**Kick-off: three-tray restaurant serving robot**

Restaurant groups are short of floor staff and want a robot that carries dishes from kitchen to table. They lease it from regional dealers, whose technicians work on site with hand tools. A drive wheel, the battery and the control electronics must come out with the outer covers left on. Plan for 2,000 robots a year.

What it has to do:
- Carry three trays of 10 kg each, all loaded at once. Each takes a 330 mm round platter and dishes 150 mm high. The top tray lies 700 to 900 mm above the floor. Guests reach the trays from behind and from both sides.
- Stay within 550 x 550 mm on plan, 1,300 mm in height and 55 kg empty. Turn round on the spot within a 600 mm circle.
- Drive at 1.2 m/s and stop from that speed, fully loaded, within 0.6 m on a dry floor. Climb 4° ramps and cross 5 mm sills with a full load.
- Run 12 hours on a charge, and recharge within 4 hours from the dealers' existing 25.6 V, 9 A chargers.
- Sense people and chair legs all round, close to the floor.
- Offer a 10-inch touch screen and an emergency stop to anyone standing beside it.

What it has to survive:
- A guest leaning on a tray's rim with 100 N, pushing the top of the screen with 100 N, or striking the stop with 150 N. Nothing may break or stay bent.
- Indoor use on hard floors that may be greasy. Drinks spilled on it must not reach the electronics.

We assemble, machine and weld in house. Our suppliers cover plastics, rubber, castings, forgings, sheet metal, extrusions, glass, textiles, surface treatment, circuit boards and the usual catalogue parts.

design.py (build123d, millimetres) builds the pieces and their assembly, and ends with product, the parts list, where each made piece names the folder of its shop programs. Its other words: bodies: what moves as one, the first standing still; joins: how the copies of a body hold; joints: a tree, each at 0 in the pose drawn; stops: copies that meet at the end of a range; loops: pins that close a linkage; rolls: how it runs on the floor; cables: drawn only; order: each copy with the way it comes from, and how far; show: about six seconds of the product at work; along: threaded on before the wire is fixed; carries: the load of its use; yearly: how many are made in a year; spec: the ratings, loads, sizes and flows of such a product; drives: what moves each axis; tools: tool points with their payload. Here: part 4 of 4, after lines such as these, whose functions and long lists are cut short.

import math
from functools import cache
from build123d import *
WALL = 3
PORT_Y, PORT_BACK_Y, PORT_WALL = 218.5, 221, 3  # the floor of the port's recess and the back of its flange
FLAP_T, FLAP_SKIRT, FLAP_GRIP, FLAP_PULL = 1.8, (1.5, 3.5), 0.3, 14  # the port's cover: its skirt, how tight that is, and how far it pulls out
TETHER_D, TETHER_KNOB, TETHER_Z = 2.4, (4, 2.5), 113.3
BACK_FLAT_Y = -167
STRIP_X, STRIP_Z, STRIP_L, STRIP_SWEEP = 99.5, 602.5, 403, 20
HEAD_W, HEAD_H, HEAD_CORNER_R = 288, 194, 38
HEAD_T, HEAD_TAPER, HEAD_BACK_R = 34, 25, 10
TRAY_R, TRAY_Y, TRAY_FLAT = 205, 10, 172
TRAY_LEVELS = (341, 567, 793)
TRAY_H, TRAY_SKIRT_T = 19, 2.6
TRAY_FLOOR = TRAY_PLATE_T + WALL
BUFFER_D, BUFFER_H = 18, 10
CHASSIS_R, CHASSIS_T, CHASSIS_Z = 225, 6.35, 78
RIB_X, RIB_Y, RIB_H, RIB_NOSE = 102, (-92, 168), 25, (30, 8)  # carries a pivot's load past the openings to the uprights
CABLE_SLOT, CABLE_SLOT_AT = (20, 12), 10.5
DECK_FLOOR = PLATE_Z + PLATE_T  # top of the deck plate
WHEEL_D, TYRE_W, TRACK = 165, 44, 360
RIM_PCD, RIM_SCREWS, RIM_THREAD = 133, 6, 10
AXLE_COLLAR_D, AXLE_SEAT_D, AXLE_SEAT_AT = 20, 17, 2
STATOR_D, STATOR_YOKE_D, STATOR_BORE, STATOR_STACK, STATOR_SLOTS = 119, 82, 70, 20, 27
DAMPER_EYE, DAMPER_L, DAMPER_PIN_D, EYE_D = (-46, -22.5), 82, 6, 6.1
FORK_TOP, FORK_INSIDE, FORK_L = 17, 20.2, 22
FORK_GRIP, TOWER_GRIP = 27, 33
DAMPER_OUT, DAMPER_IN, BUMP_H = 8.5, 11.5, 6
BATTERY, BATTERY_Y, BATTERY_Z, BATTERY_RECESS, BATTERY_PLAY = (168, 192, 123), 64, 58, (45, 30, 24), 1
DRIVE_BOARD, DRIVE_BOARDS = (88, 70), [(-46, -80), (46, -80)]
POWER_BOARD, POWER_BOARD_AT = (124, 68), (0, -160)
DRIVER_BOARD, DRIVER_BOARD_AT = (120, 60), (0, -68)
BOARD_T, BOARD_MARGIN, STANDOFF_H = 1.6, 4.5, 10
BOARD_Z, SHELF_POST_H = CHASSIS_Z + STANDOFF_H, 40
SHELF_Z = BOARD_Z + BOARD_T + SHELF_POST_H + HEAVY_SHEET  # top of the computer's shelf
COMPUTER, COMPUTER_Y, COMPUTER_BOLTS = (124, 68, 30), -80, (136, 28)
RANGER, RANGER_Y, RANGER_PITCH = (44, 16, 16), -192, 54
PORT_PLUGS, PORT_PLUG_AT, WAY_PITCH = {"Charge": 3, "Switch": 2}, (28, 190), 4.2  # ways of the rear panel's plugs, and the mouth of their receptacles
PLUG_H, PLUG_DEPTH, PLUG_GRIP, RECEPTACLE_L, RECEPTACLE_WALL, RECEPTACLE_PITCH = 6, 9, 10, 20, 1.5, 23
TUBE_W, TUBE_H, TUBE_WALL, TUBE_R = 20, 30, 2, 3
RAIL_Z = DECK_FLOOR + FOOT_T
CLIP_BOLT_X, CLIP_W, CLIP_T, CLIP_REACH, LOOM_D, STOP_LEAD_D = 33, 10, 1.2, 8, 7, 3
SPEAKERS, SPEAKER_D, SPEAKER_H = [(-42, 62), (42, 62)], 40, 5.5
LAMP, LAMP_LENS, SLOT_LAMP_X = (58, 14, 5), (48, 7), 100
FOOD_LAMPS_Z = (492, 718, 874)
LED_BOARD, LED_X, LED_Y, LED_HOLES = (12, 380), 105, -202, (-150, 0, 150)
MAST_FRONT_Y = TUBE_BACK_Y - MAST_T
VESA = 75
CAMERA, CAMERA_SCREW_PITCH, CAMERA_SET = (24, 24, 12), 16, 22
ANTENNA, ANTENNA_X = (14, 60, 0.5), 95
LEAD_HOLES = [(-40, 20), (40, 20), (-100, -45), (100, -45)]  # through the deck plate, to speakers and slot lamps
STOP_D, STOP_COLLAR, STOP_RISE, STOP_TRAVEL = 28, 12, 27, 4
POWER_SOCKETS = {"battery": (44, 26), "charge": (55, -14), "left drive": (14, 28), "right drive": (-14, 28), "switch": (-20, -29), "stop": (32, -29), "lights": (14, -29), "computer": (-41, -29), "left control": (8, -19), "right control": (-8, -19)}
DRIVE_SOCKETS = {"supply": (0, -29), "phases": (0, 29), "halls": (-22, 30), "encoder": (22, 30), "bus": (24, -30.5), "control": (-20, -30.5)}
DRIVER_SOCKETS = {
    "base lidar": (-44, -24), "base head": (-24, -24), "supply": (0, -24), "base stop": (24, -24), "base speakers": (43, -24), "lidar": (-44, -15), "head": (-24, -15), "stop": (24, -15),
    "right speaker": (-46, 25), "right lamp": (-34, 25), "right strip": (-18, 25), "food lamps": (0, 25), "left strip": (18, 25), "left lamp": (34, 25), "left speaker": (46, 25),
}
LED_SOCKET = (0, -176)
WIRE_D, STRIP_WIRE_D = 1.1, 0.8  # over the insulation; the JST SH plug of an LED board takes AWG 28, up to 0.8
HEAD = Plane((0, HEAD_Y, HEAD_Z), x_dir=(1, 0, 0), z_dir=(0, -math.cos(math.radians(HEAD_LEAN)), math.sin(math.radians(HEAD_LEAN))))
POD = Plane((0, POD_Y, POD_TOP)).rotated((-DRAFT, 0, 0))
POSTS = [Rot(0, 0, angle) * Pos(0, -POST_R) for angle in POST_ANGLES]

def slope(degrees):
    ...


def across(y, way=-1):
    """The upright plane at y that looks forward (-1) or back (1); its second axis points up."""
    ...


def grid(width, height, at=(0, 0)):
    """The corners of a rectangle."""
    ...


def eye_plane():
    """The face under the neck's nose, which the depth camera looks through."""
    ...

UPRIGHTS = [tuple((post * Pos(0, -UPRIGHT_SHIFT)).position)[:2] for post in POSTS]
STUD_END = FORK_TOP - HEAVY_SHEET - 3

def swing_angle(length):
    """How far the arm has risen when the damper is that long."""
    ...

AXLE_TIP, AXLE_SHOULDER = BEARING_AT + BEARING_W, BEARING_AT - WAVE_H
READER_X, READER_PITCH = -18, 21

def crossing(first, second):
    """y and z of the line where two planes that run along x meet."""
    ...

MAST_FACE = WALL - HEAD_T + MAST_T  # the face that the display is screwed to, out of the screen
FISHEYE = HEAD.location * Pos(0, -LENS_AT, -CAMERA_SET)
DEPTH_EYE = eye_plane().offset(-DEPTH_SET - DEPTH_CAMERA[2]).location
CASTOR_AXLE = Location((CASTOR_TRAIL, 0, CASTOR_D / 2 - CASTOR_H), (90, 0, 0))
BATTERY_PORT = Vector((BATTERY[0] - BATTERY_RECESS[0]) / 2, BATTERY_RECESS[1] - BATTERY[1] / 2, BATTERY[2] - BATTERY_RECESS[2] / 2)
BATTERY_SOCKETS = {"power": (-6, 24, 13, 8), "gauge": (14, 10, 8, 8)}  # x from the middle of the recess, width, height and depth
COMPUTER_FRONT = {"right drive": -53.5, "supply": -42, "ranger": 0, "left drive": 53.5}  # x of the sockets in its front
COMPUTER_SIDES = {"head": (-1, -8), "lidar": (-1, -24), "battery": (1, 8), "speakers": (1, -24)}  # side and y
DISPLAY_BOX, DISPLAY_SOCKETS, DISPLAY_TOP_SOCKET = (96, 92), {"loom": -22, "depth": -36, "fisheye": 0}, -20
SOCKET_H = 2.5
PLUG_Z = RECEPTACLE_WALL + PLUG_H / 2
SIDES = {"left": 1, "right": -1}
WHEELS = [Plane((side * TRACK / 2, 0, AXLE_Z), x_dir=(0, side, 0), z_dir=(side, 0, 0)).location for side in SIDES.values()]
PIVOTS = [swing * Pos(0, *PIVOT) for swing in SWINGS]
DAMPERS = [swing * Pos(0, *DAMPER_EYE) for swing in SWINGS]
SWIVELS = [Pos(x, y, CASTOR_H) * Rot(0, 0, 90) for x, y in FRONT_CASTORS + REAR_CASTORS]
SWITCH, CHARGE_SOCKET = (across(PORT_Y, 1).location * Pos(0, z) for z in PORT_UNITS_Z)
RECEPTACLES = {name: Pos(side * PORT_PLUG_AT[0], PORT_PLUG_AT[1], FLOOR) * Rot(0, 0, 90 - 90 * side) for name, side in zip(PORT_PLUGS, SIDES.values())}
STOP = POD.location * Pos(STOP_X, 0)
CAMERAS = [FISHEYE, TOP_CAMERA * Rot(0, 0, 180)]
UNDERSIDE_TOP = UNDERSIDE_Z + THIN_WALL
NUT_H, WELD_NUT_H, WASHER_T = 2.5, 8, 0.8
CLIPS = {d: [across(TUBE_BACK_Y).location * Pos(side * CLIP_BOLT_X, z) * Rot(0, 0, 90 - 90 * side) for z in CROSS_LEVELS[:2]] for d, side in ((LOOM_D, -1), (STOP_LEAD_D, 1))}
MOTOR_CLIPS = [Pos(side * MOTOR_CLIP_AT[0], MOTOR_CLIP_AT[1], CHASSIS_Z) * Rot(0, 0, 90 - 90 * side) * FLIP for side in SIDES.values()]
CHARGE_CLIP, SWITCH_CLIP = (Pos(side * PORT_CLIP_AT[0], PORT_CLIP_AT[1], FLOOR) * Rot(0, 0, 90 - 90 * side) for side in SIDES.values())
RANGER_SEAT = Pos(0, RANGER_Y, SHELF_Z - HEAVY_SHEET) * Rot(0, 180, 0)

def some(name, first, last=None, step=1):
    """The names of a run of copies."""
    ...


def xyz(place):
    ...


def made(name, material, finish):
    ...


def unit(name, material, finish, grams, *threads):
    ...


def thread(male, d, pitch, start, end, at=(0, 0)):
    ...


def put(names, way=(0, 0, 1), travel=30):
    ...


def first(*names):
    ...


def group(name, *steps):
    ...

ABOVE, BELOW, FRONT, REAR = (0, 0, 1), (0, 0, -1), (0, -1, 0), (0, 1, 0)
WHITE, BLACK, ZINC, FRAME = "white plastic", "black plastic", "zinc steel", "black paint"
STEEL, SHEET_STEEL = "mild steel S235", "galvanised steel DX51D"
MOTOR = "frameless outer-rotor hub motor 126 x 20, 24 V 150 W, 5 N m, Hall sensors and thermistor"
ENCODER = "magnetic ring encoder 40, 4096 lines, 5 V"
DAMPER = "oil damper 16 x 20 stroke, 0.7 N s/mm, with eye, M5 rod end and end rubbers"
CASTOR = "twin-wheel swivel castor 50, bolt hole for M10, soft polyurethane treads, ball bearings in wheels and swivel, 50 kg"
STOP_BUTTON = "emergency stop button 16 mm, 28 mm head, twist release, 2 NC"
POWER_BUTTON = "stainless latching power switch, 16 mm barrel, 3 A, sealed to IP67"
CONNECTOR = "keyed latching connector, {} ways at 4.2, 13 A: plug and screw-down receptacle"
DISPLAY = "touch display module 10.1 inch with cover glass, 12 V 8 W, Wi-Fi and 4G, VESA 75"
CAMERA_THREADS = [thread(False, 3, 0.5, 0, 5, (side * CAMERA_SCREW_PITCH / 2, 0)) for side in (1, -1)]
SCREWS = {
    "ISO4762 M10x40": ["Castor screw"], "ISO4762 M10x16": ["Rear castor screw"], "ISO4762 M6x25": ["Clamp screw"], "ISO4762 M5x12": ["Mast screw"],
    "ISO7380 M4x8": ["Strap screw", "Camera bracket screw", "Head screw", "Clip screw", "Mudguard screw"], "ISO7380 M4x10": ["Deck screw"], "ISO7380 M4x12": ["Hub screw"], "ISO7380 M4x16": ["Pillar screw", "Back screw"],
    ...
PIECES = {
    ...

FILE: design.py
    **made("Tray", "PC-ABS", BLACK), **made("Tray mat", "silicone", "#2a2a2e plastic"), **made("Tray arm", "aluminium A380", FRAME),
    **made("Chassis plate", STEEL, FRAME), **made("Damper tower", STEEL, FRAME), **made("Deck plate", STEEL, ZINC), **made("Pivot bracket", STEEL, FRAME),
    **made("Upright", "free-cutting steel 11SMnPb30", ZINC), **made("Shell pillar", "free-cutting steel 11SMnPb30", ZINC),
    **made("Battery hatch", STEEL, ZINC), **made("Battery strap", SHEET_STEEL, ZINC), **made("Battery pad", "foam", "#3a3a3a plastic"),
    **made("Electronics plate", "aluminium 5052-H32", "aluminium"), **made("Computer shelf", STEEL, ZINC), **made("Tray support", SHEET_STEEL, ZINC), **made("Camera bracket", SHEET_STEEL, ZINC),
    **made("Swing arm", STEEL, ZINC), **made("Axle cap", STEEL, ZINC), **made("Damper fork", STEEL, ZINC), **made("Pivot pin", "steel C45", "blackened steel"),
    **made("Axle", "steel C45", "blackened steel"), **made("Rim", STEEL, ZINC), **made("Hub cover", "aluminium A380", "aluminium"), **made("Tyre", "rubber", "black rubber"),
    **made("Column tube", STEEL, FRAME), **made("Rail", STEEL, FRAME), **made("Frame foot", STEEL, FRAME), **made("Cross plate", STEEL, FRAME),
    **made("Head bracket", "aluminium 5052-H32", "aluminium"),
    **made("Power board", "FR4", "green"), **made("Drive board", "FR4", "green"), **made("Light driver board", "FR4", "green"), **made("LED board", "FR4", "white"),
    **made("Tray plate", "aluminium 5052-H32", FRAME), **made("Mudguard", "ABS", BLACK),
    **made("Chassis rib", STEEL, FRAME), **made("Rear foot", STEEL, FRAME), **made("Castor pad", STEEL, ZINC), **made("Castor spacer", "aluminium 6061-T6", "aluminium"), **made("Port cover", "silicone", WHITE),
    **{name: {"bought": size} for size, names in SCREWS.items() for name in names},
    "Stator core": unit(MOTOR, "laminated silicon steel", "steel", 860),
    "Stator winding": unit(MOTOR, "copper", "copper", 430),
    "Magnet ring": unit(MOTOR, "neodymium magnets", "nickel", 185),
    "Encoder ring": unit(ENCODER, "bonded ferrite", "#4a3c32 plastic", 3),
    "Encoder reader": unit(ENCODER, "pa6", BLACK, 3),
    "Shaft seal": unit("rotary shaft seal 15 x 26 x 7, type A, nbr", "rubber NBR", "black rubber", 5),
    "Wave washer": {**unit("wave spring washer 15 x 20 x 0.4, for 15 mm shaft, 80 N", "spring steel", "blackened steel", 0.4), "flexible": True},
    "End cap": unit("sealing end cap 26 x 7, nbr", "rubber NBR", "black rubber", 5),
    "Pivot bush": unit("flanged composite bush 10 x 12 x 7, flange 18", "mild steel strip with sintered bronze and PTFE lining", "tin-plated steel", 2.87),
    "Damper body": unit(DAMPER, "aluminium", "aluminium", 18),
    "Damper rod": unit(DAMPER, "steel", "chrome", 12, thread(True, 5, 0.8, FORK_TOP, STUD_END)),
    "Bump rubber": unit(DAMPER, "rubber", "black rubber", 1.2),
    "Rebound rubber": unit(DAMPER, "rubber", "black rubber", 0.3),
    "Fork pin": unit(f"grooved clevis pin 6, grip {FORK_GRIP}, hardened", "hardened steel", ZINC, 7.5),
    "Tower pin": unit(f"grooved clevis pin 6, grip {TOWER_GRIP}, hardened", "hardened steel", ZINC, 9),
    "Castor stem": unit(CASTOR, "zinc steel", ZINC, 36),
    "Castor hood": unit(CASTOR, "zinc steel", ZINC, 66),
    "Castor wheel": unit(CASTOR, "polyurethane on pa6", "#55565a rubber", 28),
    "Castor nut": unit("hexagon weld nut M10, 17 across flats, unplated", STEEL, FRAME, 11, thread(False, 10, 1.5, 0, WELD_NUT_H)),
    "Rivet nut": unit("blind rivet nut M4, flat head, sheet 0.5-3, steel", "zinc steel", ZINC, 1.38, thread(False, 4, 0.7, -5.5, -10)),
    "Standoff": unit("brass board spacer M3, 10 high with a 6 stud", "brass", "brass", 2.2, thread(True, 3, 0.5, 0, -6), thread(False, 3, 0.5, STANDOFF_H, STANDOFF_H - 6)),
    "Shelf post": unit("brass board spacer M3, 40 high with a 6 stud", "brass", "brass", 8.9, thread(True, 3, 0.5, 0, -6), thread(False, 3, 0.5, SHELF_POST_H, SHELF_POST_H - 6)),
    "Loom clip": {**unit("nylon P-clip 7 mm, 10 wide, M4, black", "pa6", BLACK, 0.7), "flexible": True},
    "Lead clip": {**unit("nylon P-clip 3 mm, 10 wide, M4, black", "pa6", BLACK, 0.5), "flexible": True},
    "Cable tie": {**unit("cable tie 3.6 x 140, nylon, 180 N", "pa6", BLACK, 0.6), "flexible": True},
    "Battery": unit("LiFePO4 battery pack 25.6 V 30 Ah with protection board, thermistor, charge gauge on CAN and handle", "ABS", "#27406b plastic", 6000),
    **{f"{name} {half}": unit(CONNECTOR.format(ways), "pa6", WHITE, ways) for name, ways in PORT_PLUGS.items() for half in ("plug", "receptacle")},
    "Foot seal": unit("self-adhesive closed-cell EPDM foam tape 3 x 5, 250 long", "foam", "#3a3a3a plastic", 0.6),
    "Root seal": unit("self-adhesive closed-cell EPDM foam tape 3 x 4.5, 370 long", "foam", "#3a3a3a plastic", 0.8),
    "Computer": unit("fanless six-core ARM computer 12 V 15 W with inertial sensor, CAN and audio amplifier", "aluminium", "aluminium", 520),
    "Range sensor": unit("time-of-flight range sensor 5 V 0.5 W", "ABS", BLACK, 14),
    "Lidar": unit("360 degree single-line lidar, 905 nm, 25 m, 5 V 2 W", "PC", BLACK, 130),
    "Camera": unit("wide-angle USB camera module 24 x 24, 5 V 1 W", "aluminium", "#101014 plastic", 18, *CAMERA_THREADS),
    "Depth camera": unit("structured-light depth camera module, USB 5 V 2 W", "aluminium", BLACK, 38, *CAMERA_THREADS),
    "Display": unit(DISPLAY, "glass and aluminium", "#7c7cb4 plastic", 620, *(thread(False, 4, 0.7, MAST_FACE, MAST_FACE + 8, at) for at in grid(VESA, VESA))),
    "Touch glass": unit(DISPLAY, "glass", "#08080c plastic", 50),
    "Antenna": unit("self-adhesive film antenna 60 x 14, Wi-Fi and 4G", "polyimide", BLACK, 1),
    "Lamp": unit("self-adhesive LED module 12 V 0.7 W", "PC", WHITE, 5),
    "Speaker": unit("flat voice loudspeaker 40 mm, 8 ohm, 1 W", "zinc steel", ZINC, 11),
    "Tray buffer": unit("waisted rubber buffer mount 18 x 10 M4, stud 7 mm and tapped hole", "zinc steel plates on natural rubber", "black rubber", 8, thread(True, 4, 0.7, 0, -7), thread(False, 4, 0.7, BUFFER_H, BUFFER_H - 4.5)),
    "Stop switch": unit(STOP_BUTTON, "pa6", "red plastic", 10, thread(True, 16, 1, -0.5, -9.5)),
    "Stop button": unit(STOP_BUTTON, "pa6", "red plastic", 6),
    "Power switch": unit(POWER_BUTTON, "stainless steel", "stainless steel", 12, thread(True, 16, 1, -0.5, -12)),
    "Power button": unit(POWER_BUTTON, "stainless steel", "stainless steel", 2),
    "Charge socket": unit("round charging socket 16 mm, 5 pins, 5 A a pin, sealed to IP67", "zinc alloy, nickel plated", "nickel", 12, thread(True, 16, 1, -0.5, -9)),
    "Panel nut": unit("panel nut M16 x 1", "brass, nickel plated", "nickel", 2, thread(False, 16, 1, 0, NUT_H)),
    "Axle cable bush": unit("flanged cable sleeve for an 8 hole, nylon", "pa6", BLACK, 0.1),
    "Lead bush": unit("snap-in cable bush for a 14 hole, nylon", "pa6", BLACK, 0.4),
    "Loom bush": unit("snap-in oval cable bush for a 20 x 12 slot, nylon", "pa6", BLACK, 0.4),
    "Screw cap": unit("self-adhesive screw cover 18, for M4 button heads", "ABS", "#aeb1b7 plastic", 0.5),
}
PIECES["Stator core"]["threads"] = [thread(False, 3, 0.5, AXLE_SEAT_AT, AXLE_SHOULDER, (READER_X, side * READER_PITCH / 2)) for side in (1, -1)]

SWING = [swing_angle(DAMPER_L + DAMPER_OUT), swing_angle(DAMPER_L - DAMPER_IN)]
BODIES, JOINTS, JOINS, STOPS, LOOPS, DRIVES, SIDE_STEPS, WHEEL_STEPS = {"frame": ["Chassis plate-1"]}, [], [], [], [], [], [], []

for number, (name, side) in enumerate(SIDES.items(), 1):

    def own(piece, count=1):
        return some(piece, count * (number - 1) + 1, count * number)

    def one(piece):
        return f"{piece}-{number}"

    out, inward = (side, 0, 0), (-side, 0, 0)
    outer_cover, inner_cover = own("Hub cover", 2)
    inner_rings, outer_rings, bushes = own("Bearing inner ring", 2), own("Bearing outer ring", 2), own("Pivot bush", 2)
    eye, hub_screws = DAMPERS[number - 1], own("Hub screw", 2 * RIM_SCREWS)
    top_clip = f"Damper clip-{number + 2}"

    BODIES[f"{name} arm"] = [*map(one, ("Swing arm", "Castor pad", "Rear castor screw", "Axle", "Axle cap", "Stator core", "Stator winding", "Encoder reader", "Wave washer")), f"Castor stem-{number + 2}", *bushes, *inner_rings, *own("Clamp screw", 2), *own("Reader screw", 2), *own("Axle cable bush", 2)]
    BODIES[f"{name} wheel"] = [*map(one, ("Rim", "Tyre", "Magnet ring", "Encoder ring", "Shaft seal", "End cap")), outer_cover, inner_cover, *outer_rings, *hub_screws]
    BODIES[f"{name} damper"] = [one("Damper body"), one("Rebound rubber")]
    BODIES[f"{name} damper rod"] = [*map(one, ("Damper rod", "Bump rubber", "Damper fork", "Rod nut", "Fork pin", "Damper clip"))]
    JOINTS += [
        {"name": f"{name} suspension", "type": "hinge", "on": "frame", "moves": f"{name} arm", "at": xyz(PIVOTS[number - 1]), "axis": [-1, 0, 0], "range": SWING, "holds_by": "load"},
        {"name": f"{name} wheel", "type": "hinge", "on": f"{name} arm", "moves": f"{name} wheel", "at": xyz(WHEELS[number - 1]), "axis": [1, 0, 0]},
        {"name": f"{name} damper eye", "type": "hinge", "on": "frame", "moves": f"{name} damper", "at": xyz(eye * Pos(0, 0, DAMPER_L)), "axis": [1, 0, 0], "range": [-3, 3]},
        {"name": f"{name} damper stroke", "type": "slide", "on": f"{name} damper", "moves": f"{name} damper rod", "at": xyz(eye), "axis": [0, 0, 1], "range": [-DAMPER_OUT, DAMPER_IN]},
    ]
    LOOPS.append({"between": [f"{name} damper rod", f"{name} arm"], "at": xyz(eye), "axis": [1, 0, 0]})
    STOPS += [{"joint": f"{name} suspension", "at": SWING[0], "between": [one("Damper rod"), one("Rebound rubber")]}, {"joint": f"{name} suspension", "at": SWING[1], "between": [one("Damper body"), one("Bump rubber")]}]
    DRIVES.append({"joint": f"{name} wheel", "by": [one("Stator core"), one("Magnet ring")], "rated": 5, "peak": 12, "speed": 834})
    JOINS += [
        # The rib is stitch welded, clear of the strap's foot
        *([one(piece), "Chassis plate-1", "weld"] for piece in ("Damper tower", "Pivot bracket", "Castor nut", "Chassis rib")), [one("Castor pad"), one("Swing arm"), "weld"],
        [one("Pivot clip"), one("Pivot pin"), "snap"], [one("Damper clip"), one("Fork pin"), "snap"], [top_clip, one("Tower pin"), "snap"],
        [one("Stator core"), one("Axle"), "press"], [outer_rings[0], outer_cover, "press"], [outer_rings[1], inner_cover, "press"],
        # Bushes, seal and cap are sold oversize and are drawn at the size of their bores
        *([bush, one("Swing arm"), "press"] for bush in bushes), [one("End cap"), outer_cover, "press"], [one("Shaft seal"), inner_cover, "press"],
        # Sleeves and leads are bedded in silicone, which seals the axle's bore and grips the leads
        *([sleeve, one("Axle"), "glue"] for sleeve in own("Axle cable bush", 2)),
        [one("Cable tie"), one("Upright"), "tie"], [one("Magnet ring"), one("Rim"), "glue"], [one("Tyre"), one("Rim"), "glue"], [one("Encoder ring"), inner_cover, "glue"],
        [one("Rail"), one("Column tube"), "weld"], *([one("Rail"), foot, "weld"] for foot in some("Frame foot", 1, 2)), *([one("Column tube"), plate, "weld"] for plate in some("Cross plate", 1, 3)),
        # These four stick by double-sided tape
        [one("Diffuser"), "Column panel-1", "glue"], [one("Antenna"), "Head back-1", "glue"], [one("Speaker"), "Deck underside-1", "glue"], [one("Lamp"), "Deck underside-1", "glue"],
    ]
    SIDE_STEPS += [
        group(f"{name} rotor", first(one("Rim")), put(one("Magnet ring"), out, 40), put(one("Tyre"), out, 50)),
        group(f"{name} inner cover", first(inner_cover), put([inner_rings[1], outer_rings[1]], out), put(one("Encoder ring"), out)),
        group(f"{name} outer cover", first(outer_cover), put([inner_rings[0], outer_rings[0]], inward)),
        # The bearings are pressed into the covers by their outer rings and slide onto the axle. The seal goes on last, over a fitting sleeve that covers the flat.
        group(f"{name} hub wheel", first(one("Axle")), put(own("Axle cable bush", 2)[0], (0, side, 0)), put(own("Axle cable bush", 2)[1], inward),
              put([one("Stator core"), one("Stator winding")], out, 40), put(one("Encoder reader"), inward, 70), put(own("Reader screw", 2), inward, 70),
              put(f"@{name} inner cover", inward, 60), put(f"@{name} rotor", out, 60), put(hub_screws[RIM_SCREWS:], inward), put(one("Wave washer"), out),
              put(f"@{name} outer cover", out), put(hub_screws[:RIM_SCREWS], out), put(one("End cap"), out), put(one("Shaft seal"), inward, 60)),
        group(f"{name} swing arm", first(one("Swing arm")), put(one("Castor pad"), REAR), put(bushes[0], (1, 0, 0)), put(bushes[1], (-1, 0, 0))),
        group(f"{name} strut", first(*map(one, ("Damper body", "Damper rod", "Bump rubber", "Rebound rubber"))), put(one("Damper fork"), BELOW), put(one("Rod nut"), BELOW)),
        put(f"@{name} strut", BELOW, 100), put(one("Tower pin"), out, 45), put(top_clip, ABOVE, 15),
        put(f"@{name} swing arm", BELOW, 60), put(one("Pivot pin"), inward, 40), put(one("Fork pin"), out, 45), put([one("Pivot clip"), one("Damper clip")], BELOW),
    ]
    WHEEL_STEPS += [put(f"@{name} hub wheel", BELOW, 150), put(one("Axle cap"), BELOW), put(own("Clamp screw", 2), BELOW)]

CASTOR_STEPS = [put(some("Castor spacer", 1, 2), BELOW)]
for number, (swivel, carrier) in enumerate(zip(SWIVELS, ("frame", "frame", "left arm", "right arm")), 1):
    wheels = some("Castor wheel", 2 * number - 1, 2 * number)
    BODIES[f"castor {number}"] = [f"Castor hood-{number}"]
    JOINTS.append({"name": f"castor swivel {number}", "type": "hinge", "on": carrier, "moves": f"castor {number}", "at": xyz(swivel), "axis": [0, 0, 1]})
    for roller, wheel in enumerate(wheels, 2 * number - 1):
        BODIES[f"roller {roller}"] = [wheel]
        JOINTS.append({"name": f"roller {roller}", "type": "hinge", "on": f"castor {number}", "moves": f"roller {roller}", "at": xyz(swivel * CASTOR_AXLE), "axis": [1, 0, 0]})
    CASTOR_STEPS += [put([f"Castor stem-{number}", f"Castor hood-{number}", *wheels], BELOW)]
CASTOR_STEPS.append(put(some("Castor screw", 1, 2) + some("Rear castor screw", 1, 2), BELOW, 90))

BODIES |= {"stop button": ["Stop button-1"], "power button": ["Power button-1"], "port cover": ["Port cover-1"]}
JOINTS += [
    {"name": "stop button", "type": "slide", "on": "frame", "moves": "stop button", "at": xyz(STOP), "axis": xyz(-POD.z_dir), "range": [0, STOP_TRAVEL], "holds_by": ["Stop button-1", "Stop switch-1"]},
    {"name": "power button", "type": "slide", "on": "frame", "moves": "power button", "at": xyz(SWITCH), "axis": [0, -1, 0], "range": [0, 2], "holds_by": ["Power button-1", "Power switch-1"]},
    {"name": "port cover", "type": "slide", "on": "frame", "moves": "port cover", "at": [0, PORT_Y, TETHER_Z], "axis": [0, 1, 0], "range": [0, FLAP_PULL], "holds_by": ["Port cover-1", "Port panel-1"]},
]
JOINS += [
    ["Rear foot-1", "Chassis plate-1", "weld"],
    ["Slit window-1", "Base shell-1", "glue"], ["Port panel-1", "Base shell-1", "glue"], ["Neck window-1", "Neck-1", "glue"], ["Top window-1", "Head back-1", "glue"],
    # Glass, pad, seals, lamps and caps stick by double-sided tape
    ["Touch glass-1", "Head bezel-1", "glue"], ["Battery pad-1", "Battery strap-1", "glue"],
    ["Foot seal-1", "Deck shell-1", "glue"], *([f"Root seal-{number}", f"Tray arm-{number}", "glue"] for number in (1, 2)),
    *([lamp, "Column back-1", "glue"] for lamp in some("Lamp", 3, 5)), *([cap, "Base cover-1", "glue"] for cap in some("Screw cap", 1, 4)),
    *([f"{name} plug-1", f"{name} receptacle-1", "snap"] for name in PORT_PLUGS),
    *([bush, "Deck plate-1", "snap"] for bush in some("Loom bush", 1, 2) + some("Lead bush", 1, 4)),
    *([nut, "Tray support-1", "press"] for nut in some("Clinch nut", 1, 8)),
    # A rivet nut's neck is folded against the inside of the tube
    *([nut, f"Column tube-{2 - number % 2}", "crimp"] for number, nut in enumerate(some("Rivet nut", 1, 4))),
    *([f"Tray mat-{number}", f"Tray-{number}", "rests"] for number in range(1, 4)),
]

SCREEN, EYE = HEAD.z_dir, eye_plane().z_dir
ORDER = [
    first("Chassis plate-1"), put(some("Chassis rib", 1, 2)), put(some("Damper tower", 1, 2) + some("Castor nut", 1, 2)), put(some("Pivot bracket", 1, 2) + ["Rear foot-1"], BELOW),
    put(some("Shell pillar", 1, 4)), put(some("Pillar screw", 1, 4), BELOW), put(some("Upright", 1, 4)), put(some("Upright screw", 1, 4), BELOW), *SIDE_STEPS,
    put(some("Mudguard", 1, 2), ABOVE, 110), put(some("Mudguard screw", 1, 4), ABOVE, 110),
    group("battery strap", first("Battery strap-1"), put("Battery pad-1", BELOW, 120)), put("@battery strap"), put(some("Strap screw", 1, 4), ABOVE, 120),
    # Wheels, their leads' clips, electronics, castors and battery go in from below, and come out that way with every cover left on.
    *WHEEL_STEPS,
    group("shelf", first("Computer shelf-1"), put("Range sensor-1", BELOW), put(some("Computer screw", 5, 6), BELOW)),
    group("electronics", first("Electronics plate-1"), put(some("Standoff", 1, 12)), put(["Power board-1", *some("Drive board", 1, 2)]), put(some("Board screw", 1, 8) + some("Shelf post", 1, 4)),
          put("@shelf"), put(some("Shelf screw", 1, 4)), put("Computer-1"), put(some("Computer screw", 1, 4))),
    put("@electronics", BELOW, 130), put(some("Plate screw", 1, 4), BELOW),
    put(some("Loom clip", 3, 4), BELOW), put(some("Clip washer", 5, 6), BELOW), put(some("Clip screw", 5, 6), BELOW), *CASTOR_STEPS,
    # The base is cabled while it is open. The looms to the deck are tied to the front uprights, so that shell and deck go down over both.
    put([f"{name} receptacle-1" for name in PORT_PLUGS]), put(some("Receptacle screw", 1, 4)),
    put(["Loom clip-5", "Lead clip-3"]), put(some("Clip washer", 7, 8)), put(some("Clip screw", 7, 8)), {"put": some("Cable tie", 1, 2), "in_place": "tied"},
    # Switch and socket get their short leads on the bench. Their plugs are pushed home, and pulled, through the empty battery bay.
    group("port", first("Port panel-1"), put(["Power switch-1", "Power button-1"], REAR), put("Charge socket-1", REAR), put(some("Panel nut", 1, 2), FRONT), put("Port cover-1", REAR, 40)),
    group("base shell", first("Base shell-1"), put("Slit window-1", REAR), put("@port", FRONT)),
    put("@base shell", ABOVE, 240), put("Base cover-1", ABOVE, 80), put(some("Pillar screw", 5, 8)), put(some("Screw cap", 1, 4)),
    *({"put": [f"{name} plug-1"], "path": [[-side * (PLUG_DEPTH + 2), 0, 0], [0, -60, 0], [0, 0, -100]]} for name, side in zip(PORT_PLUGS, SIDES.values())),
    put("Battery-1", BELOW, 170), put("Battery hatch-1", BELOW, 90), put(some("Hatch screw", 1, 4), BELOW),
    group("deck", first("Deck underside-1"), put(some("Speaker", 1, 2) + some("Lamp", 1, 2)), put(some("Post sleeve", 1, 4), ABOVE, 100), put("Deck plate-1"),
          put(some("Underside screw", 1, 6)), put(some("Loom bush", 1, 2) + some("Lead bush", 1, 4))),
    put("@deck", ABOVE, 100), put(some("Upright screw", 5, 8)), put("Lidar-1", ABOVE, 70), put(some("Lidar screw", 1, 3)),
    put(some("Standoff", 13, 16)), put("Light driver board-1"), put(some("Board screw", 9, 12)),
    group("column frame", first(*some("Frame foot", 1, 2)), put(some("Rail", 1, 2)), put(some("Column tube", 1, 2), FRONT), put(some("Cross plate", 1, 3), REAR), put(some("Rivet nut", 1, 4), REAR)),
    put("@column frame"), put(some("Frame screw", 1, 4)),
    put(some("Loom clip", 1, 2) + some("Lead clip", 1, 2), FRONT), put(some("Clip washer", 1, 4), FRONT), put(some("Clip screw", 1, 4), FRONT),
    group("column back", first("Column back-1"), put(some("LED board", 1, 2) + some("Lamp", 3, 5), FRONT), put(some("LED screw", 1, 6), FRONT)),
    {"put": ["@column back"], "path": [[0, 28, 0], [0, 0, 640]]}, put(some("Back screw", 1, 4), REAR),
    group("tray support", first("Tray support-1"), put(some("Clinch nut", 1, 8), BELOW)), put("@tray support", ABOVE, 90), put(some("Support screw", 1, 4)),
    group("deck shell", first("Deck shell-1"), put("Foot seal-1", FRONT)), {"put": ["@deck shell"], "path": [[0, 0, 110], [0, 80, 0]]}, put(some("Deck screw", 1, 4)),
    group("head bracket", first("Head bracket-1"), put("Camera-2"), put(some("Top camera screw", 1, 2), BELOW, 12)),
    put("@head bracket", FRONT, 140), put(some("Mast screw", 1, 4), FRONT),
    group("cameras", first("Camera bracket-1"), put("Camera-1", SCREEN), put("Depth camera-1", EYE), put(some("Camera screw", 1, 2), -SCREEN, 10), put(some("Camera screw", 3, 4), -EYE, 10)),
    put("@cameras", FRONT), put(some("Camera bracket screw", 1, 2), FRONT),
    group("neck", first("Neck-1"), put("Neck window-1", -EYE, 10)), put("@neck", FRONT, 60), put(some("Neck screw", 1, 2), REAR),
    group("screen", first("Head bezel-1"), put(["Display-1", "Touch glass-1"], SCREEN, 40)), put("@screen", SCREEN, 40), put(some("Display screw", 1, 4), -SCREEN),
    group("column panel", first("Column panel-1"), put(some("Diffuser", 1, 2), REAR)), put("@column panel", FRONT, 70), put(some("Panel screw", 1, 6), REAR, 60),
    group("head back", first("Head back-1"), put("Top window-1", POD.z_dir, 15), put(some("Antenna", 1, 2), SCREEN),
          put(["Stop switch-1", "Stop button-1"], POD.z_dir, 40), {"put": ["Panel nut-3"], "path": [xyz(POD.z_dir * -32), [0, -80, 0]]}),
    put("@head back", REAR, 120), put(some("Head screw", 1, 4) + some("Bezel screw", 1, 4), -SCREEN),
    *(group(f"tray arm {number}", first(f"Tray arm-{number}"), put(f"Root seal-{number}", FRONT)) for number in (1, 2)),
    put("@tray arm 1", REAR), put("@tray arm 2", REAR), put(some("Arm screw", 1, 8), REAR), put(some("Tray buffer", 1, 12)), put(some("Tray plate", 1, 3)), put(some("Tray", 1, 3)), put(some("Tray screw", 1, 12)), put(some("Tray mat", 1, 3)),
]


def lead(d, colour, *corners, arm=None, on_arm=0):
    """A cable that runs straight from corner to corner and bends on 3.2 diameters; its first corners may ride on a swing arm."""
    points = [corner.position if isinstance(corner, Location) else Vector(corner) for corner in corners]
    ways = [(b - a).normalized() for a, b in zip(points, points[1:])]
    stations = [(0, points[0], ways[0])]
    for number, (corner, before, after) in enumerate(zip(points[1:], ways, ways[1:]), 1):
        reach = 3.2 * d * slope(before.get_angle(after) / 2)
        stations += [(number, corner - before * reach, before), (number, corner + after * reach, after)]
    stations.append((len(ways), points[-1], ways[-1]))
    return {"d": d, "finish": f"{colour} rubber", "through": [[arm if number < on_arm else "frame", xyz(point), xyz(way)] for number, point, way in stations]}


def wires(colours, *corners, d=WIRE_D):
    """Single wires that run side by side."""
    shifts = [Vector(1, 1, -1) * 0.9 * (number - (len(colours) - 1) / 2) for number in range(len(colours))]
    return [lead(d, colour, *(Vector(corner) + shift for corner in corners)) for colour, shift in zip(colours, shifts)]


def plug(middle, at, floor=CHASSIS_Z, height=7):
    """The mouth of a socket on a level board."""
    return Vector(middle[0] + at[0], middle[1] + at[1], floor + STANDOFF_H + BOARD_T + height)


def at(z, point):
    """Over or under a point."""
    return Vector(point.X, point.Y, z)


def in_post(number, across_slot, z):
    return at(z, (POSTS[number] * Pos(across_slot, CABLE_SLOT_AT)).position)


def in_head(x, up, out=MAST_FACE + 7):
    return HEAD.from_local_coords((x, up, out))


def in_clip(place, d):
    return (place * Pos(-CLIP_REACH - d / 2, 0, CLIP_T + d / 2)).position


def up_column(d):
    """Up through its clips, then forward to pass the head bracket."""
    clip = in_clip(CLIPS[d][1], d)
    return at(UNDER_NOTCH, clip), clip + (0, 0, 10), (clip.X, LOOM_Y, clip.Z + 36)


def plug_tail(name):
    return (RECEPTACLES[name] * Pos(-PLUG_GRIP, 0, PLUG_Z)).position


def from_port(name, clip, d):
    """From its receptacle round the rear upright, through its clip and up again over the motor's leads."""
    start, held = (RECEPTACLES[name] * Pos(RECEPTACLE_L, 0, PLUG_Z)).position, in_clip(clip, d)
    side, (x, y) = math.copysign(1, held.X), UPRIGHTS[2]
    return start, start + (side * 9, 0, 0), (side * x, y + 17, start.Z), (held.X, y - 3, held.Z), held + (0, -16, 0), (side * (LANE_X - 1), 30, LANE_Z)


def to_deck(number, across_slot, rise, name):
    """Up a front post, across the deck plate and down into its socket on the light driver board."""
    z, side = OVER_RAILS + rise, 1 - 2 * number
    return in_post(number, across_slot, z), (side * 70, -130, z), at(z, LIGHTS[name]), LIGHTS[name]


LOOM_Y, OVER_RAILS, UNDER_NOTCH, LANE_X, LANE_Z = -206, RAIL_Z + TUBE_H + 9, RAIL_Z + TUBE_H / 2, 107.6, 125
LOOP_Z, EAR_Y = 50, -63  # the bottom of the loop in a motor's leads, and where they rise through the window
COMPUTER_Z = SHELF_Z + COMPUTER[2] / 2
POWER = {name: plug(POWER_BOARD_AT, place, height=11 if "drive" in name or name in ("battery", "charge") else 7) for name, place in POWER_SOCKETS.items()}
LIGHTS = {name: plug(DRIVER_BOARD_AT, place, DECK_FLOOR, 6) for name, place in DRIVER_SOCKETS.items()}
PORTS = {name: Vector(x, COMPUTER_Y - COMPUTER[1] / 2 - SOCKET_H, COMPUTER_Z) for name, x in COMPUTER_FRONT.items()}
PORTS |= {name: Vector(side * (COMPUTER[0] / 2 + SOCKET_H), COMPUTER_Y + y, COMPUTER_Z) for name, (side, y) in COMPUTER_SIDES.items()}
THROAT_BEND = Vector(0, *crossing(across(LOOM_Y), HEAD.offset(MAST_FACE + 7)))
DISPLAY_LOW = -DISPLAY_BOX[1] / 2 - SOCKET_H
PACK = {name: BATTERY_PORT + (x, BATTERY_Y - depth, BATTERY_Z) for name, (x, width, height, depth) in BATTERY_SOCKETS.items()}
RANGER_PORT = (RANGER_SEAT * Pos(0, RANGER[1] / 2 + SOCKET_H, RANGER[2] / 2)).position
DEPTH_PORT, TOP_PORT = (DEPTH_EYE * Pos(-30, 0, -SOCKET_H)).position, (CAMERAS[1] * Pos(0, CAMERA[1] / 2 + SOCKET_H, CAMERA[2] / 2)).position
TOP_BEND_Y = crossing(HEAD.offset(MAST_FACE + 7), Plane.XY.offset(TOP_PORT.Z))[0]
LAMP_BACK_Y, LAMP_LEAD_Y = BACK_FLAT_Y - WALL - LAMP[2], MAST_FRONT_Y - 4
PAIR = ("red", "black")

# Rails
#   25.6 V, 30 A: battery, through fuse F1 of the power board. The charge socket feeds it with 9 A through fuse F2 and a blocking diode.
#   25.6 V switched, 2.3 A: through fuse F3 and the power switch, to both converters, the controllers of the drive boards and the stop button.
#   25.6 V run, 0.3 A: through the stop button, to the coils of stop relays K1 and K2 and to both drive boards, whose capacitors it charges before the computer lets the relays close.
#   25.6 V drive, 2 x 16 A: through K1 and K2, one to each drive board. A diode across each contact lets braking current back to the battery when it is open.
#   12 V, 3 A: converter U1, to the computer, which passes 12 V to the display and 5 V to lidar and range sensor; the display gives the cameras 5 V.
#   12 V, 1 A: converter U2, to the light driver board.
# Loads and inputs
#   Hub motors, 6 A rated and 15 A peak: the bridge of their own drive board, by three 1 mm2 phase wires through the axle, with a shunt in each leg.
#     When the run rail drops, the bridge brakes along a ramp and then shorts the phases. Without any supply, the board's relay falls back and shorts the phases.
#   Hall sensors with thermistor, and encoder: inputs of the same board, by two leads through the axle. Each drive board has a CAN lead to the computer.
#   Battery: its gauge reports charge, current and temperature to the computer, by a CAN lead of its own.
#   Charger: its plug bridges the socket's fifth pin to minus, which holds K1 and K2 open and tells the computer.
#   Stop button: one contact breaks the run rail, the other reports to the computer; a four-core lead down the left front post.
#   Display, touch, radios and three cameras: the head loom, up the right front post. Lidar and speakers: their own leads to the computer.
#   Edge strips, slot lamps and food lamps: switched outputs of the light driver board, which gets 12 V and CAN up the left front post.
# Power switch and charge socket: short leads with keyed plugs of two and three ways, in receptacles behind the battery, where their leads to the power board begin.
# On each board, sockets of unlike pin-out differ in series or in ways: the stop lead has five-way plugs with one way empty.
# Every lead that goes up a post ends in a plug on the light driver board, where the leads of deck, column and head begin.
# Every lead that ends on the electronics plate or the battery has a service loop of 150, so that they can be lowered and unplugged; these loops are left out
CABLES = [
    lead(7, "red", PACK["power"], PACK["power"] + (0, -15, 0), PACK["power"] + (0, -45, 6), at(PACK["power"].Z + 6, POWER["battery"]), POWER["battery"]),
    lead(3, "green", PACK["gauge"], PACK["gauge"] + (0, -18, 0), PORTS["battery"] + (18, 26, 12), PORTS["battery"] + (18, 0, 0), PORTS["battery"]),
    lead(5, "red", CHARGE_SOCKET * Pos(0, 0, -15), CHARGE_SOCKET * Pos(0, 0, -33.2), plug_tail("Charge") + (PLUG_GRIP - PORT_PLUG_AT[0], 0, 0), plug_tail("Charge")),
    lead(LOOM_D, "red", *from_port("Charge", CHARGE_CLIP, LOOM_D), (RIB_X, POWER["charge"].Y, LANE_Z), at(LANE_Z, POWER["charge"]), POWER["charge"]),
    lead(3, "black", SWITCH * Pos(0, 0, -25), SWITCH * Pos(0, 0, -36), SWITCH * Pos(8, -26, -36), plug_tail("Switch") + (11, 0, 0), plug_tail("Switch")),
    lead(3, "black", *from_port("Switch", SWITCH_CLIP, STOP_LEAD_D), (-100, -172, 108), at(108, POWER["switch"]), POWER["switch"]),
    lead(4, "red", POWER["computer"], at(COMPUTER_Z, POWER["computer"]), PORTS["supply"] + (0, -30, 0), PORTS["supply"]),
    lead(2.5, "grey", RANGER_PORT, RANGER_PORT + (0, 12, 0), (38, -150, RANGER_PORT.Z), (38, -150, COMPUTER_Z), PORTS["ranger"] + (0, -16, 0), PORTS["ranger"]),
    lead(LOOM_D, "black", PORTS["head"], PORTS["head"] + (-32, 0, 0), in_post(1, 0, LANE_Z), *to_deck(1, 0, 0, "base head")),
    lead(3.5, "grey", PORTS["lidar"], PORTS["lidar"] + (-35, 0, 0), in_post(1, -5.6, LANE_Z + 10), *to_deck(1, -5.6, 9, "base lidar")),
    lead(STOP_LEAD_D, "yellow", POWER["stop"], at(108, POWER["stop"]), (95, -165, 108), in_post(0, -4.5, LANE_Z), *to_deck(0, -4.5, 0, "base stop")),
    lead(3.5, "black", POWER["lights"], at(108.5, POWER["lights"]), (50, -182, 108.5), (95, -158, 114), in_post(0, 0, LANE_Z), *to_deck(0, 0, 5, "supply")),
    lead(3, "blue", PORTS["speakers"], PORTS["speakers"] + (35, 0, 0), in_post(0, 4.5, LANE_Z + 10), *to_deck(0, 4.5, 10, "base speakers")),
    lead(LOOM_D, "black", LIGHTS["head"], at(OVER_RAILS + 13, LIGHTS["head"]), (-22, -152, UNDER_NOTCH), *up_column(LOOM_D), THROAT_BEND + (-22, 0, 0), in_head(DISPLAY_SOCKETS["loom"], DISPLAY_LOW)),
    lead(3.5, "grey", LIGHTS["lidar"], at(OVER_RAILS + 9, LIGHTS["lidar"]), (0, 0, OVER_RAILS + 9), (0, 0, DECK_FLOOR + 18 + SOCKET_H)),
    lead(STOP_LEAD_D, "yellow", LIGHTS["stop"], at(OVER_RAILS + 13, LIGHTS["stop"]), (22, -155, UNDER_NOTCH), *up_column(STOP_LEAD_D),
         THROAT_BEND + (22, 0, 0), in_head(22, -84), in_head(66, -62, -20), in_head(66, 47, -20), (STOP * Pos(0, 0, -44.5)).position + (12, -12, 0), STOP * Pos(0, 0, -44.5), STOP * Pos(0, 0, -34)),
    lead(2.5, "grey", FISHEYE * Pos(0, CAMERA[1] / 2 + SOCKET_H, CAMERA[2] / 2), in_head(DISPLAY_SOCKETS["fisheye"], DISPLAY_LOW)),
    lead(2.5, "grey", DEPTH_PORT, DEPTH_PORT - EYE * 18, THROAT_BEND + (DEPTH_PORT.X, 0, 0), in_head(DISPLAY_SOCKETS["depth"], -70), in_head(DISPLAY_SOCKETS["depth"], DISPLAY_LOW)),
    lead(2.5, "grey", TOP_PORT, (TOP_PORT.X, TOP_BEND_Y, TOP_PORT.Z), (DISPLAY_TOP_SOCKET, TOP_BEND_Y, TOP_PORT.Z), in_head(DISPLAY_TOP_SOCKET, -DISPLAY_LOW)),
    *wires(PAIR, LIGHTS["food lamps"], at(OVER_RAILS - 10, LIGHTS["food lamps"]), (10, -70, OVER_RAILS - 10), (10, -150, UNDER_NOTCH), (10, LAMP_LEAD_Y, UNDER_NOTCH), (10, LAMP_LEAD_Y, FOOD_LAMPS_Z[0]), (10, LAMP_BACK_Y, FOOD_LAMPS_Z[0])),
    *wires(PAIR, (-10, LAMP_BACK_Y, FOOD_LAMPS_Z[0]), (-10, LAMP_LEAD_Y, FOOD_LAMPS_Z[0]), (-10, LAMP_LEAD_Y, FOOD_LAMPS_Z[1]), (-10, LAMP_BACK_Y, FOOD_LAMPS_Z[1])),
    *wires(PAIR, (10, LAMP_BACK_Y, FOOD_LAMPS_Z[1]), (10, LAMP_LEAD_Y, FOOD_LAMPS_Z[1]), (55, LAMP_LEAD_Y, FOOD_LAMPS_Z[1] + 20), (55, LAMP_LEAD_Y, FOOD_LAMPS_Z[2]), (52, -180, FOOD_LAMPS_Z[2]),
         (36, LAMP_BACK_Y + 2, FOOD_LAMPS_Z[2]), (LAMP[0] / 2, LAMP_BACK_Y + 2, FOOD_LAMPS_Z[2])),
]
for number, (name, side) in enumerate(SIDES.items()):
    wheel, arm, strip, lamp, port = WHEELS[number], f"{name} arm", LIGHTS[f"{name} strip"], LIGHTS[f"{name} lamp"], PORTS[f"{name} drive"]
    drive = {socket: plug(DRIVE_BOARDS[1 - number], place, height=11 if socket in ("supply", "phases") else 6) for socket, place in DRIVE_SOCKETS.items()}
    speaker, strip_end = SPEAKERS[1 - number], Vector(side * LED_X, LED_Y - BOARD_T - 2, STRIP_Z + LED_SOCKET[1] - 3)

    def from_hub(d, colour, x, y, inside, rank, end):
        """Out of the hub at x and y in the axle's bore, down in a loop for the arm's travel, through the clip under the chassis, up through the window and over into its socket."""
        bend = (wheel * Pos(x, y, LANE_X - y - TRACK / 2)).position
        held = in_clip(MOTOR_CLIPS[number], LOOM_D) + (-side * y, 0, x)
        rise, ear = Vector(held.X, bend.Y, held.Z), Vector(held.X, EAR_Y + x, held.Z)
        way = [*(wheel * Pos(*point) for point in inside), bend, at(LOOP_Z + y, bend), at(LOOP_Z + y, rise), rise, ear, at(112 + 2.2 * rank, ear), at(112 + 2.2 * rank, end), end]
        return lead(d, colour, *way, arm=arm, on_arm=len(inside) + 1)

    CABLES += [from_hub(1.8, colour, 0, y, [(STATOR_BORE / 2, y, -12), (29, y, -12), (21, y, -3.4), (0, y, -3.4)], rank, drive["phases"] + (5 * y / 1.9, 0, 0)) for rank, colour, y in ((2, "yellow", 1.9), (1, "green", 0), (0, "blue", -1.9))]
    CABLES += [
        from_hub(1.8, "black", -2, 1, [(STATOR_BORE / 2, 8, -12), (29, 8, -12), (22, 1, -1.2), (-2, 1, -1.2)], 3, drive["halls"]),
        from_hub(1.8, "grey", -2, -1, [(READER_X, -6.5, -3.5), (READER_X, -19, -3.5), (17, -19, -3.5), (17, -1, -1.2), (-2, -1, -1.2)], 4, drive["encoder"]),
        lead(5, "red", POWER[f"{name} drive"], at(120, POWER[f"{name} drive"]), at(120, drive["supply"]), drive["supply"]),
        lead(2.5, "orange", POWER[f"{name} control"], at(110, POWER[f"{name} control"]), at(110, drive["control"]), drive["control"]),
        lead(2.5, "green", port, port + (0, -12, 0), at(114, port + (0, -12, 0)), at(114, drive["bus"]), drive["bus"]),
        *wires(("red", "white", "blue"), strip, at(OVER_RAILS - 14, strip), (side * 50, -150, UNDER_NOTCH), (side * 55, LOOM_Y, UNDER_NOTCH), (side * 55, LOOM_Y, 385), (side * 58, -220.5, 400), (side * 89, -220.5, 400), at(404, strip_end), strip_end, d=STRIP_WIRE_D),
        *wires(PAIR, lamp, at(OVER_RAILS - 4, lamp), (side * SLOT_LAMP_X, LEAD_HOLES[2][1], OVER_RAILS - 4), (side * SLOT_LAMP_X, LEAD_HOLES[2][1], UNDERSIDE_TOP + 3), (side * SLOT_LAMP_X, -LAMP[0] / 2, UNDERSIDE_TOP + 3)),
        lead(2, "blue", LIGHTS[f"{name} speaker"], at(OVER_RAILS - 10, LIGHTS[f"{name} speaker"]), (side * 40, LEAD_HOLES[0][1], OVER_RAILS - 10), (side * 40, LEAD_HOLES[0][1], UNDERSIDE_TOP + 4.7), (speaker[0], speaker[1] - 8.5, UNDERSIDE_TOP + 4.7)),
        lead(1.2, "black", in_head(side * DISPLAY_BOX[0] / 2, -10, -15), in_head(side * 76, -10, -15), in_head(side * ANTENNA_X, -10, WALL - HEAD_T + ANTENNA[2])),
    ]

TRAY_LOAD = 10  # kg
product = {
    "name": "Three-tray restaurant serving robot",
    "yearly": 2000,
    "pieces": PIECES,
    "bodies": BODIES,
    "joins": JOINS,
    "joints": JOINTS,
    "stops": STOPS,
    "loops": LOOPS,
    "drives": DRIVES,
    "rolls": {"along": [0, -1, 0], "wheels": [[f"{name} wheel", f"Tyre-{number}"] for number, name in enumerate(SIDES, 1)] + [[f"roller {number}", f"Castor wheel-{number}"] for number in range(1, 9)]},
    "tools": [{"on": f"Tray-{number}", "at": [0, TRAY_Y, z + TRAY_FLOOR], "payload_kg": TRAY_LOAD} for number, z in enumerate(TRAY_LEVELS, 1)],
    "carries": [{"on": [tray], "newtons": 10 * TRAY_LOAD} for tray in some("Tray", 1, 3)],
    "cables": CABLES,
    "order": ORDER,
    "show": [
        {"light": True, "seconds": 0.5},
        {"move": {"roll": 700}, "seconds": 2.5},
        {"move": {f"castor swivel {number}": 180 for number in range(1, 5)}, "seconds": 0.8},
        {"move": {"roll": 0}, "seconds": 2},
    ],
    "spec": {
        "size": [470, 531, 1160], "grams": 49300, "volts": 25.6, "run_hours": 12,
        "loads": [  # a guest leans on the top tray, pushes the head and strikes the stop button
            {"on": "Tray-3", "newtons": 100, "way": [0, 0, -1], "at": [0, TRAY_Y + TRAY_R - 2, TRAY_LEVELS[2] + TRAY_H]},
            {"on": "Head bezel-1", "newtons": 100, "way": [0, 1, 0], "at": xyz(in_head(0, HEAD_H / 2 - 4, 0))},
            {"on": "Stop switch-1", "newtons": 150, "way": [0, 0, -1], "at": xyz(STOP)},
        ],
    },
}
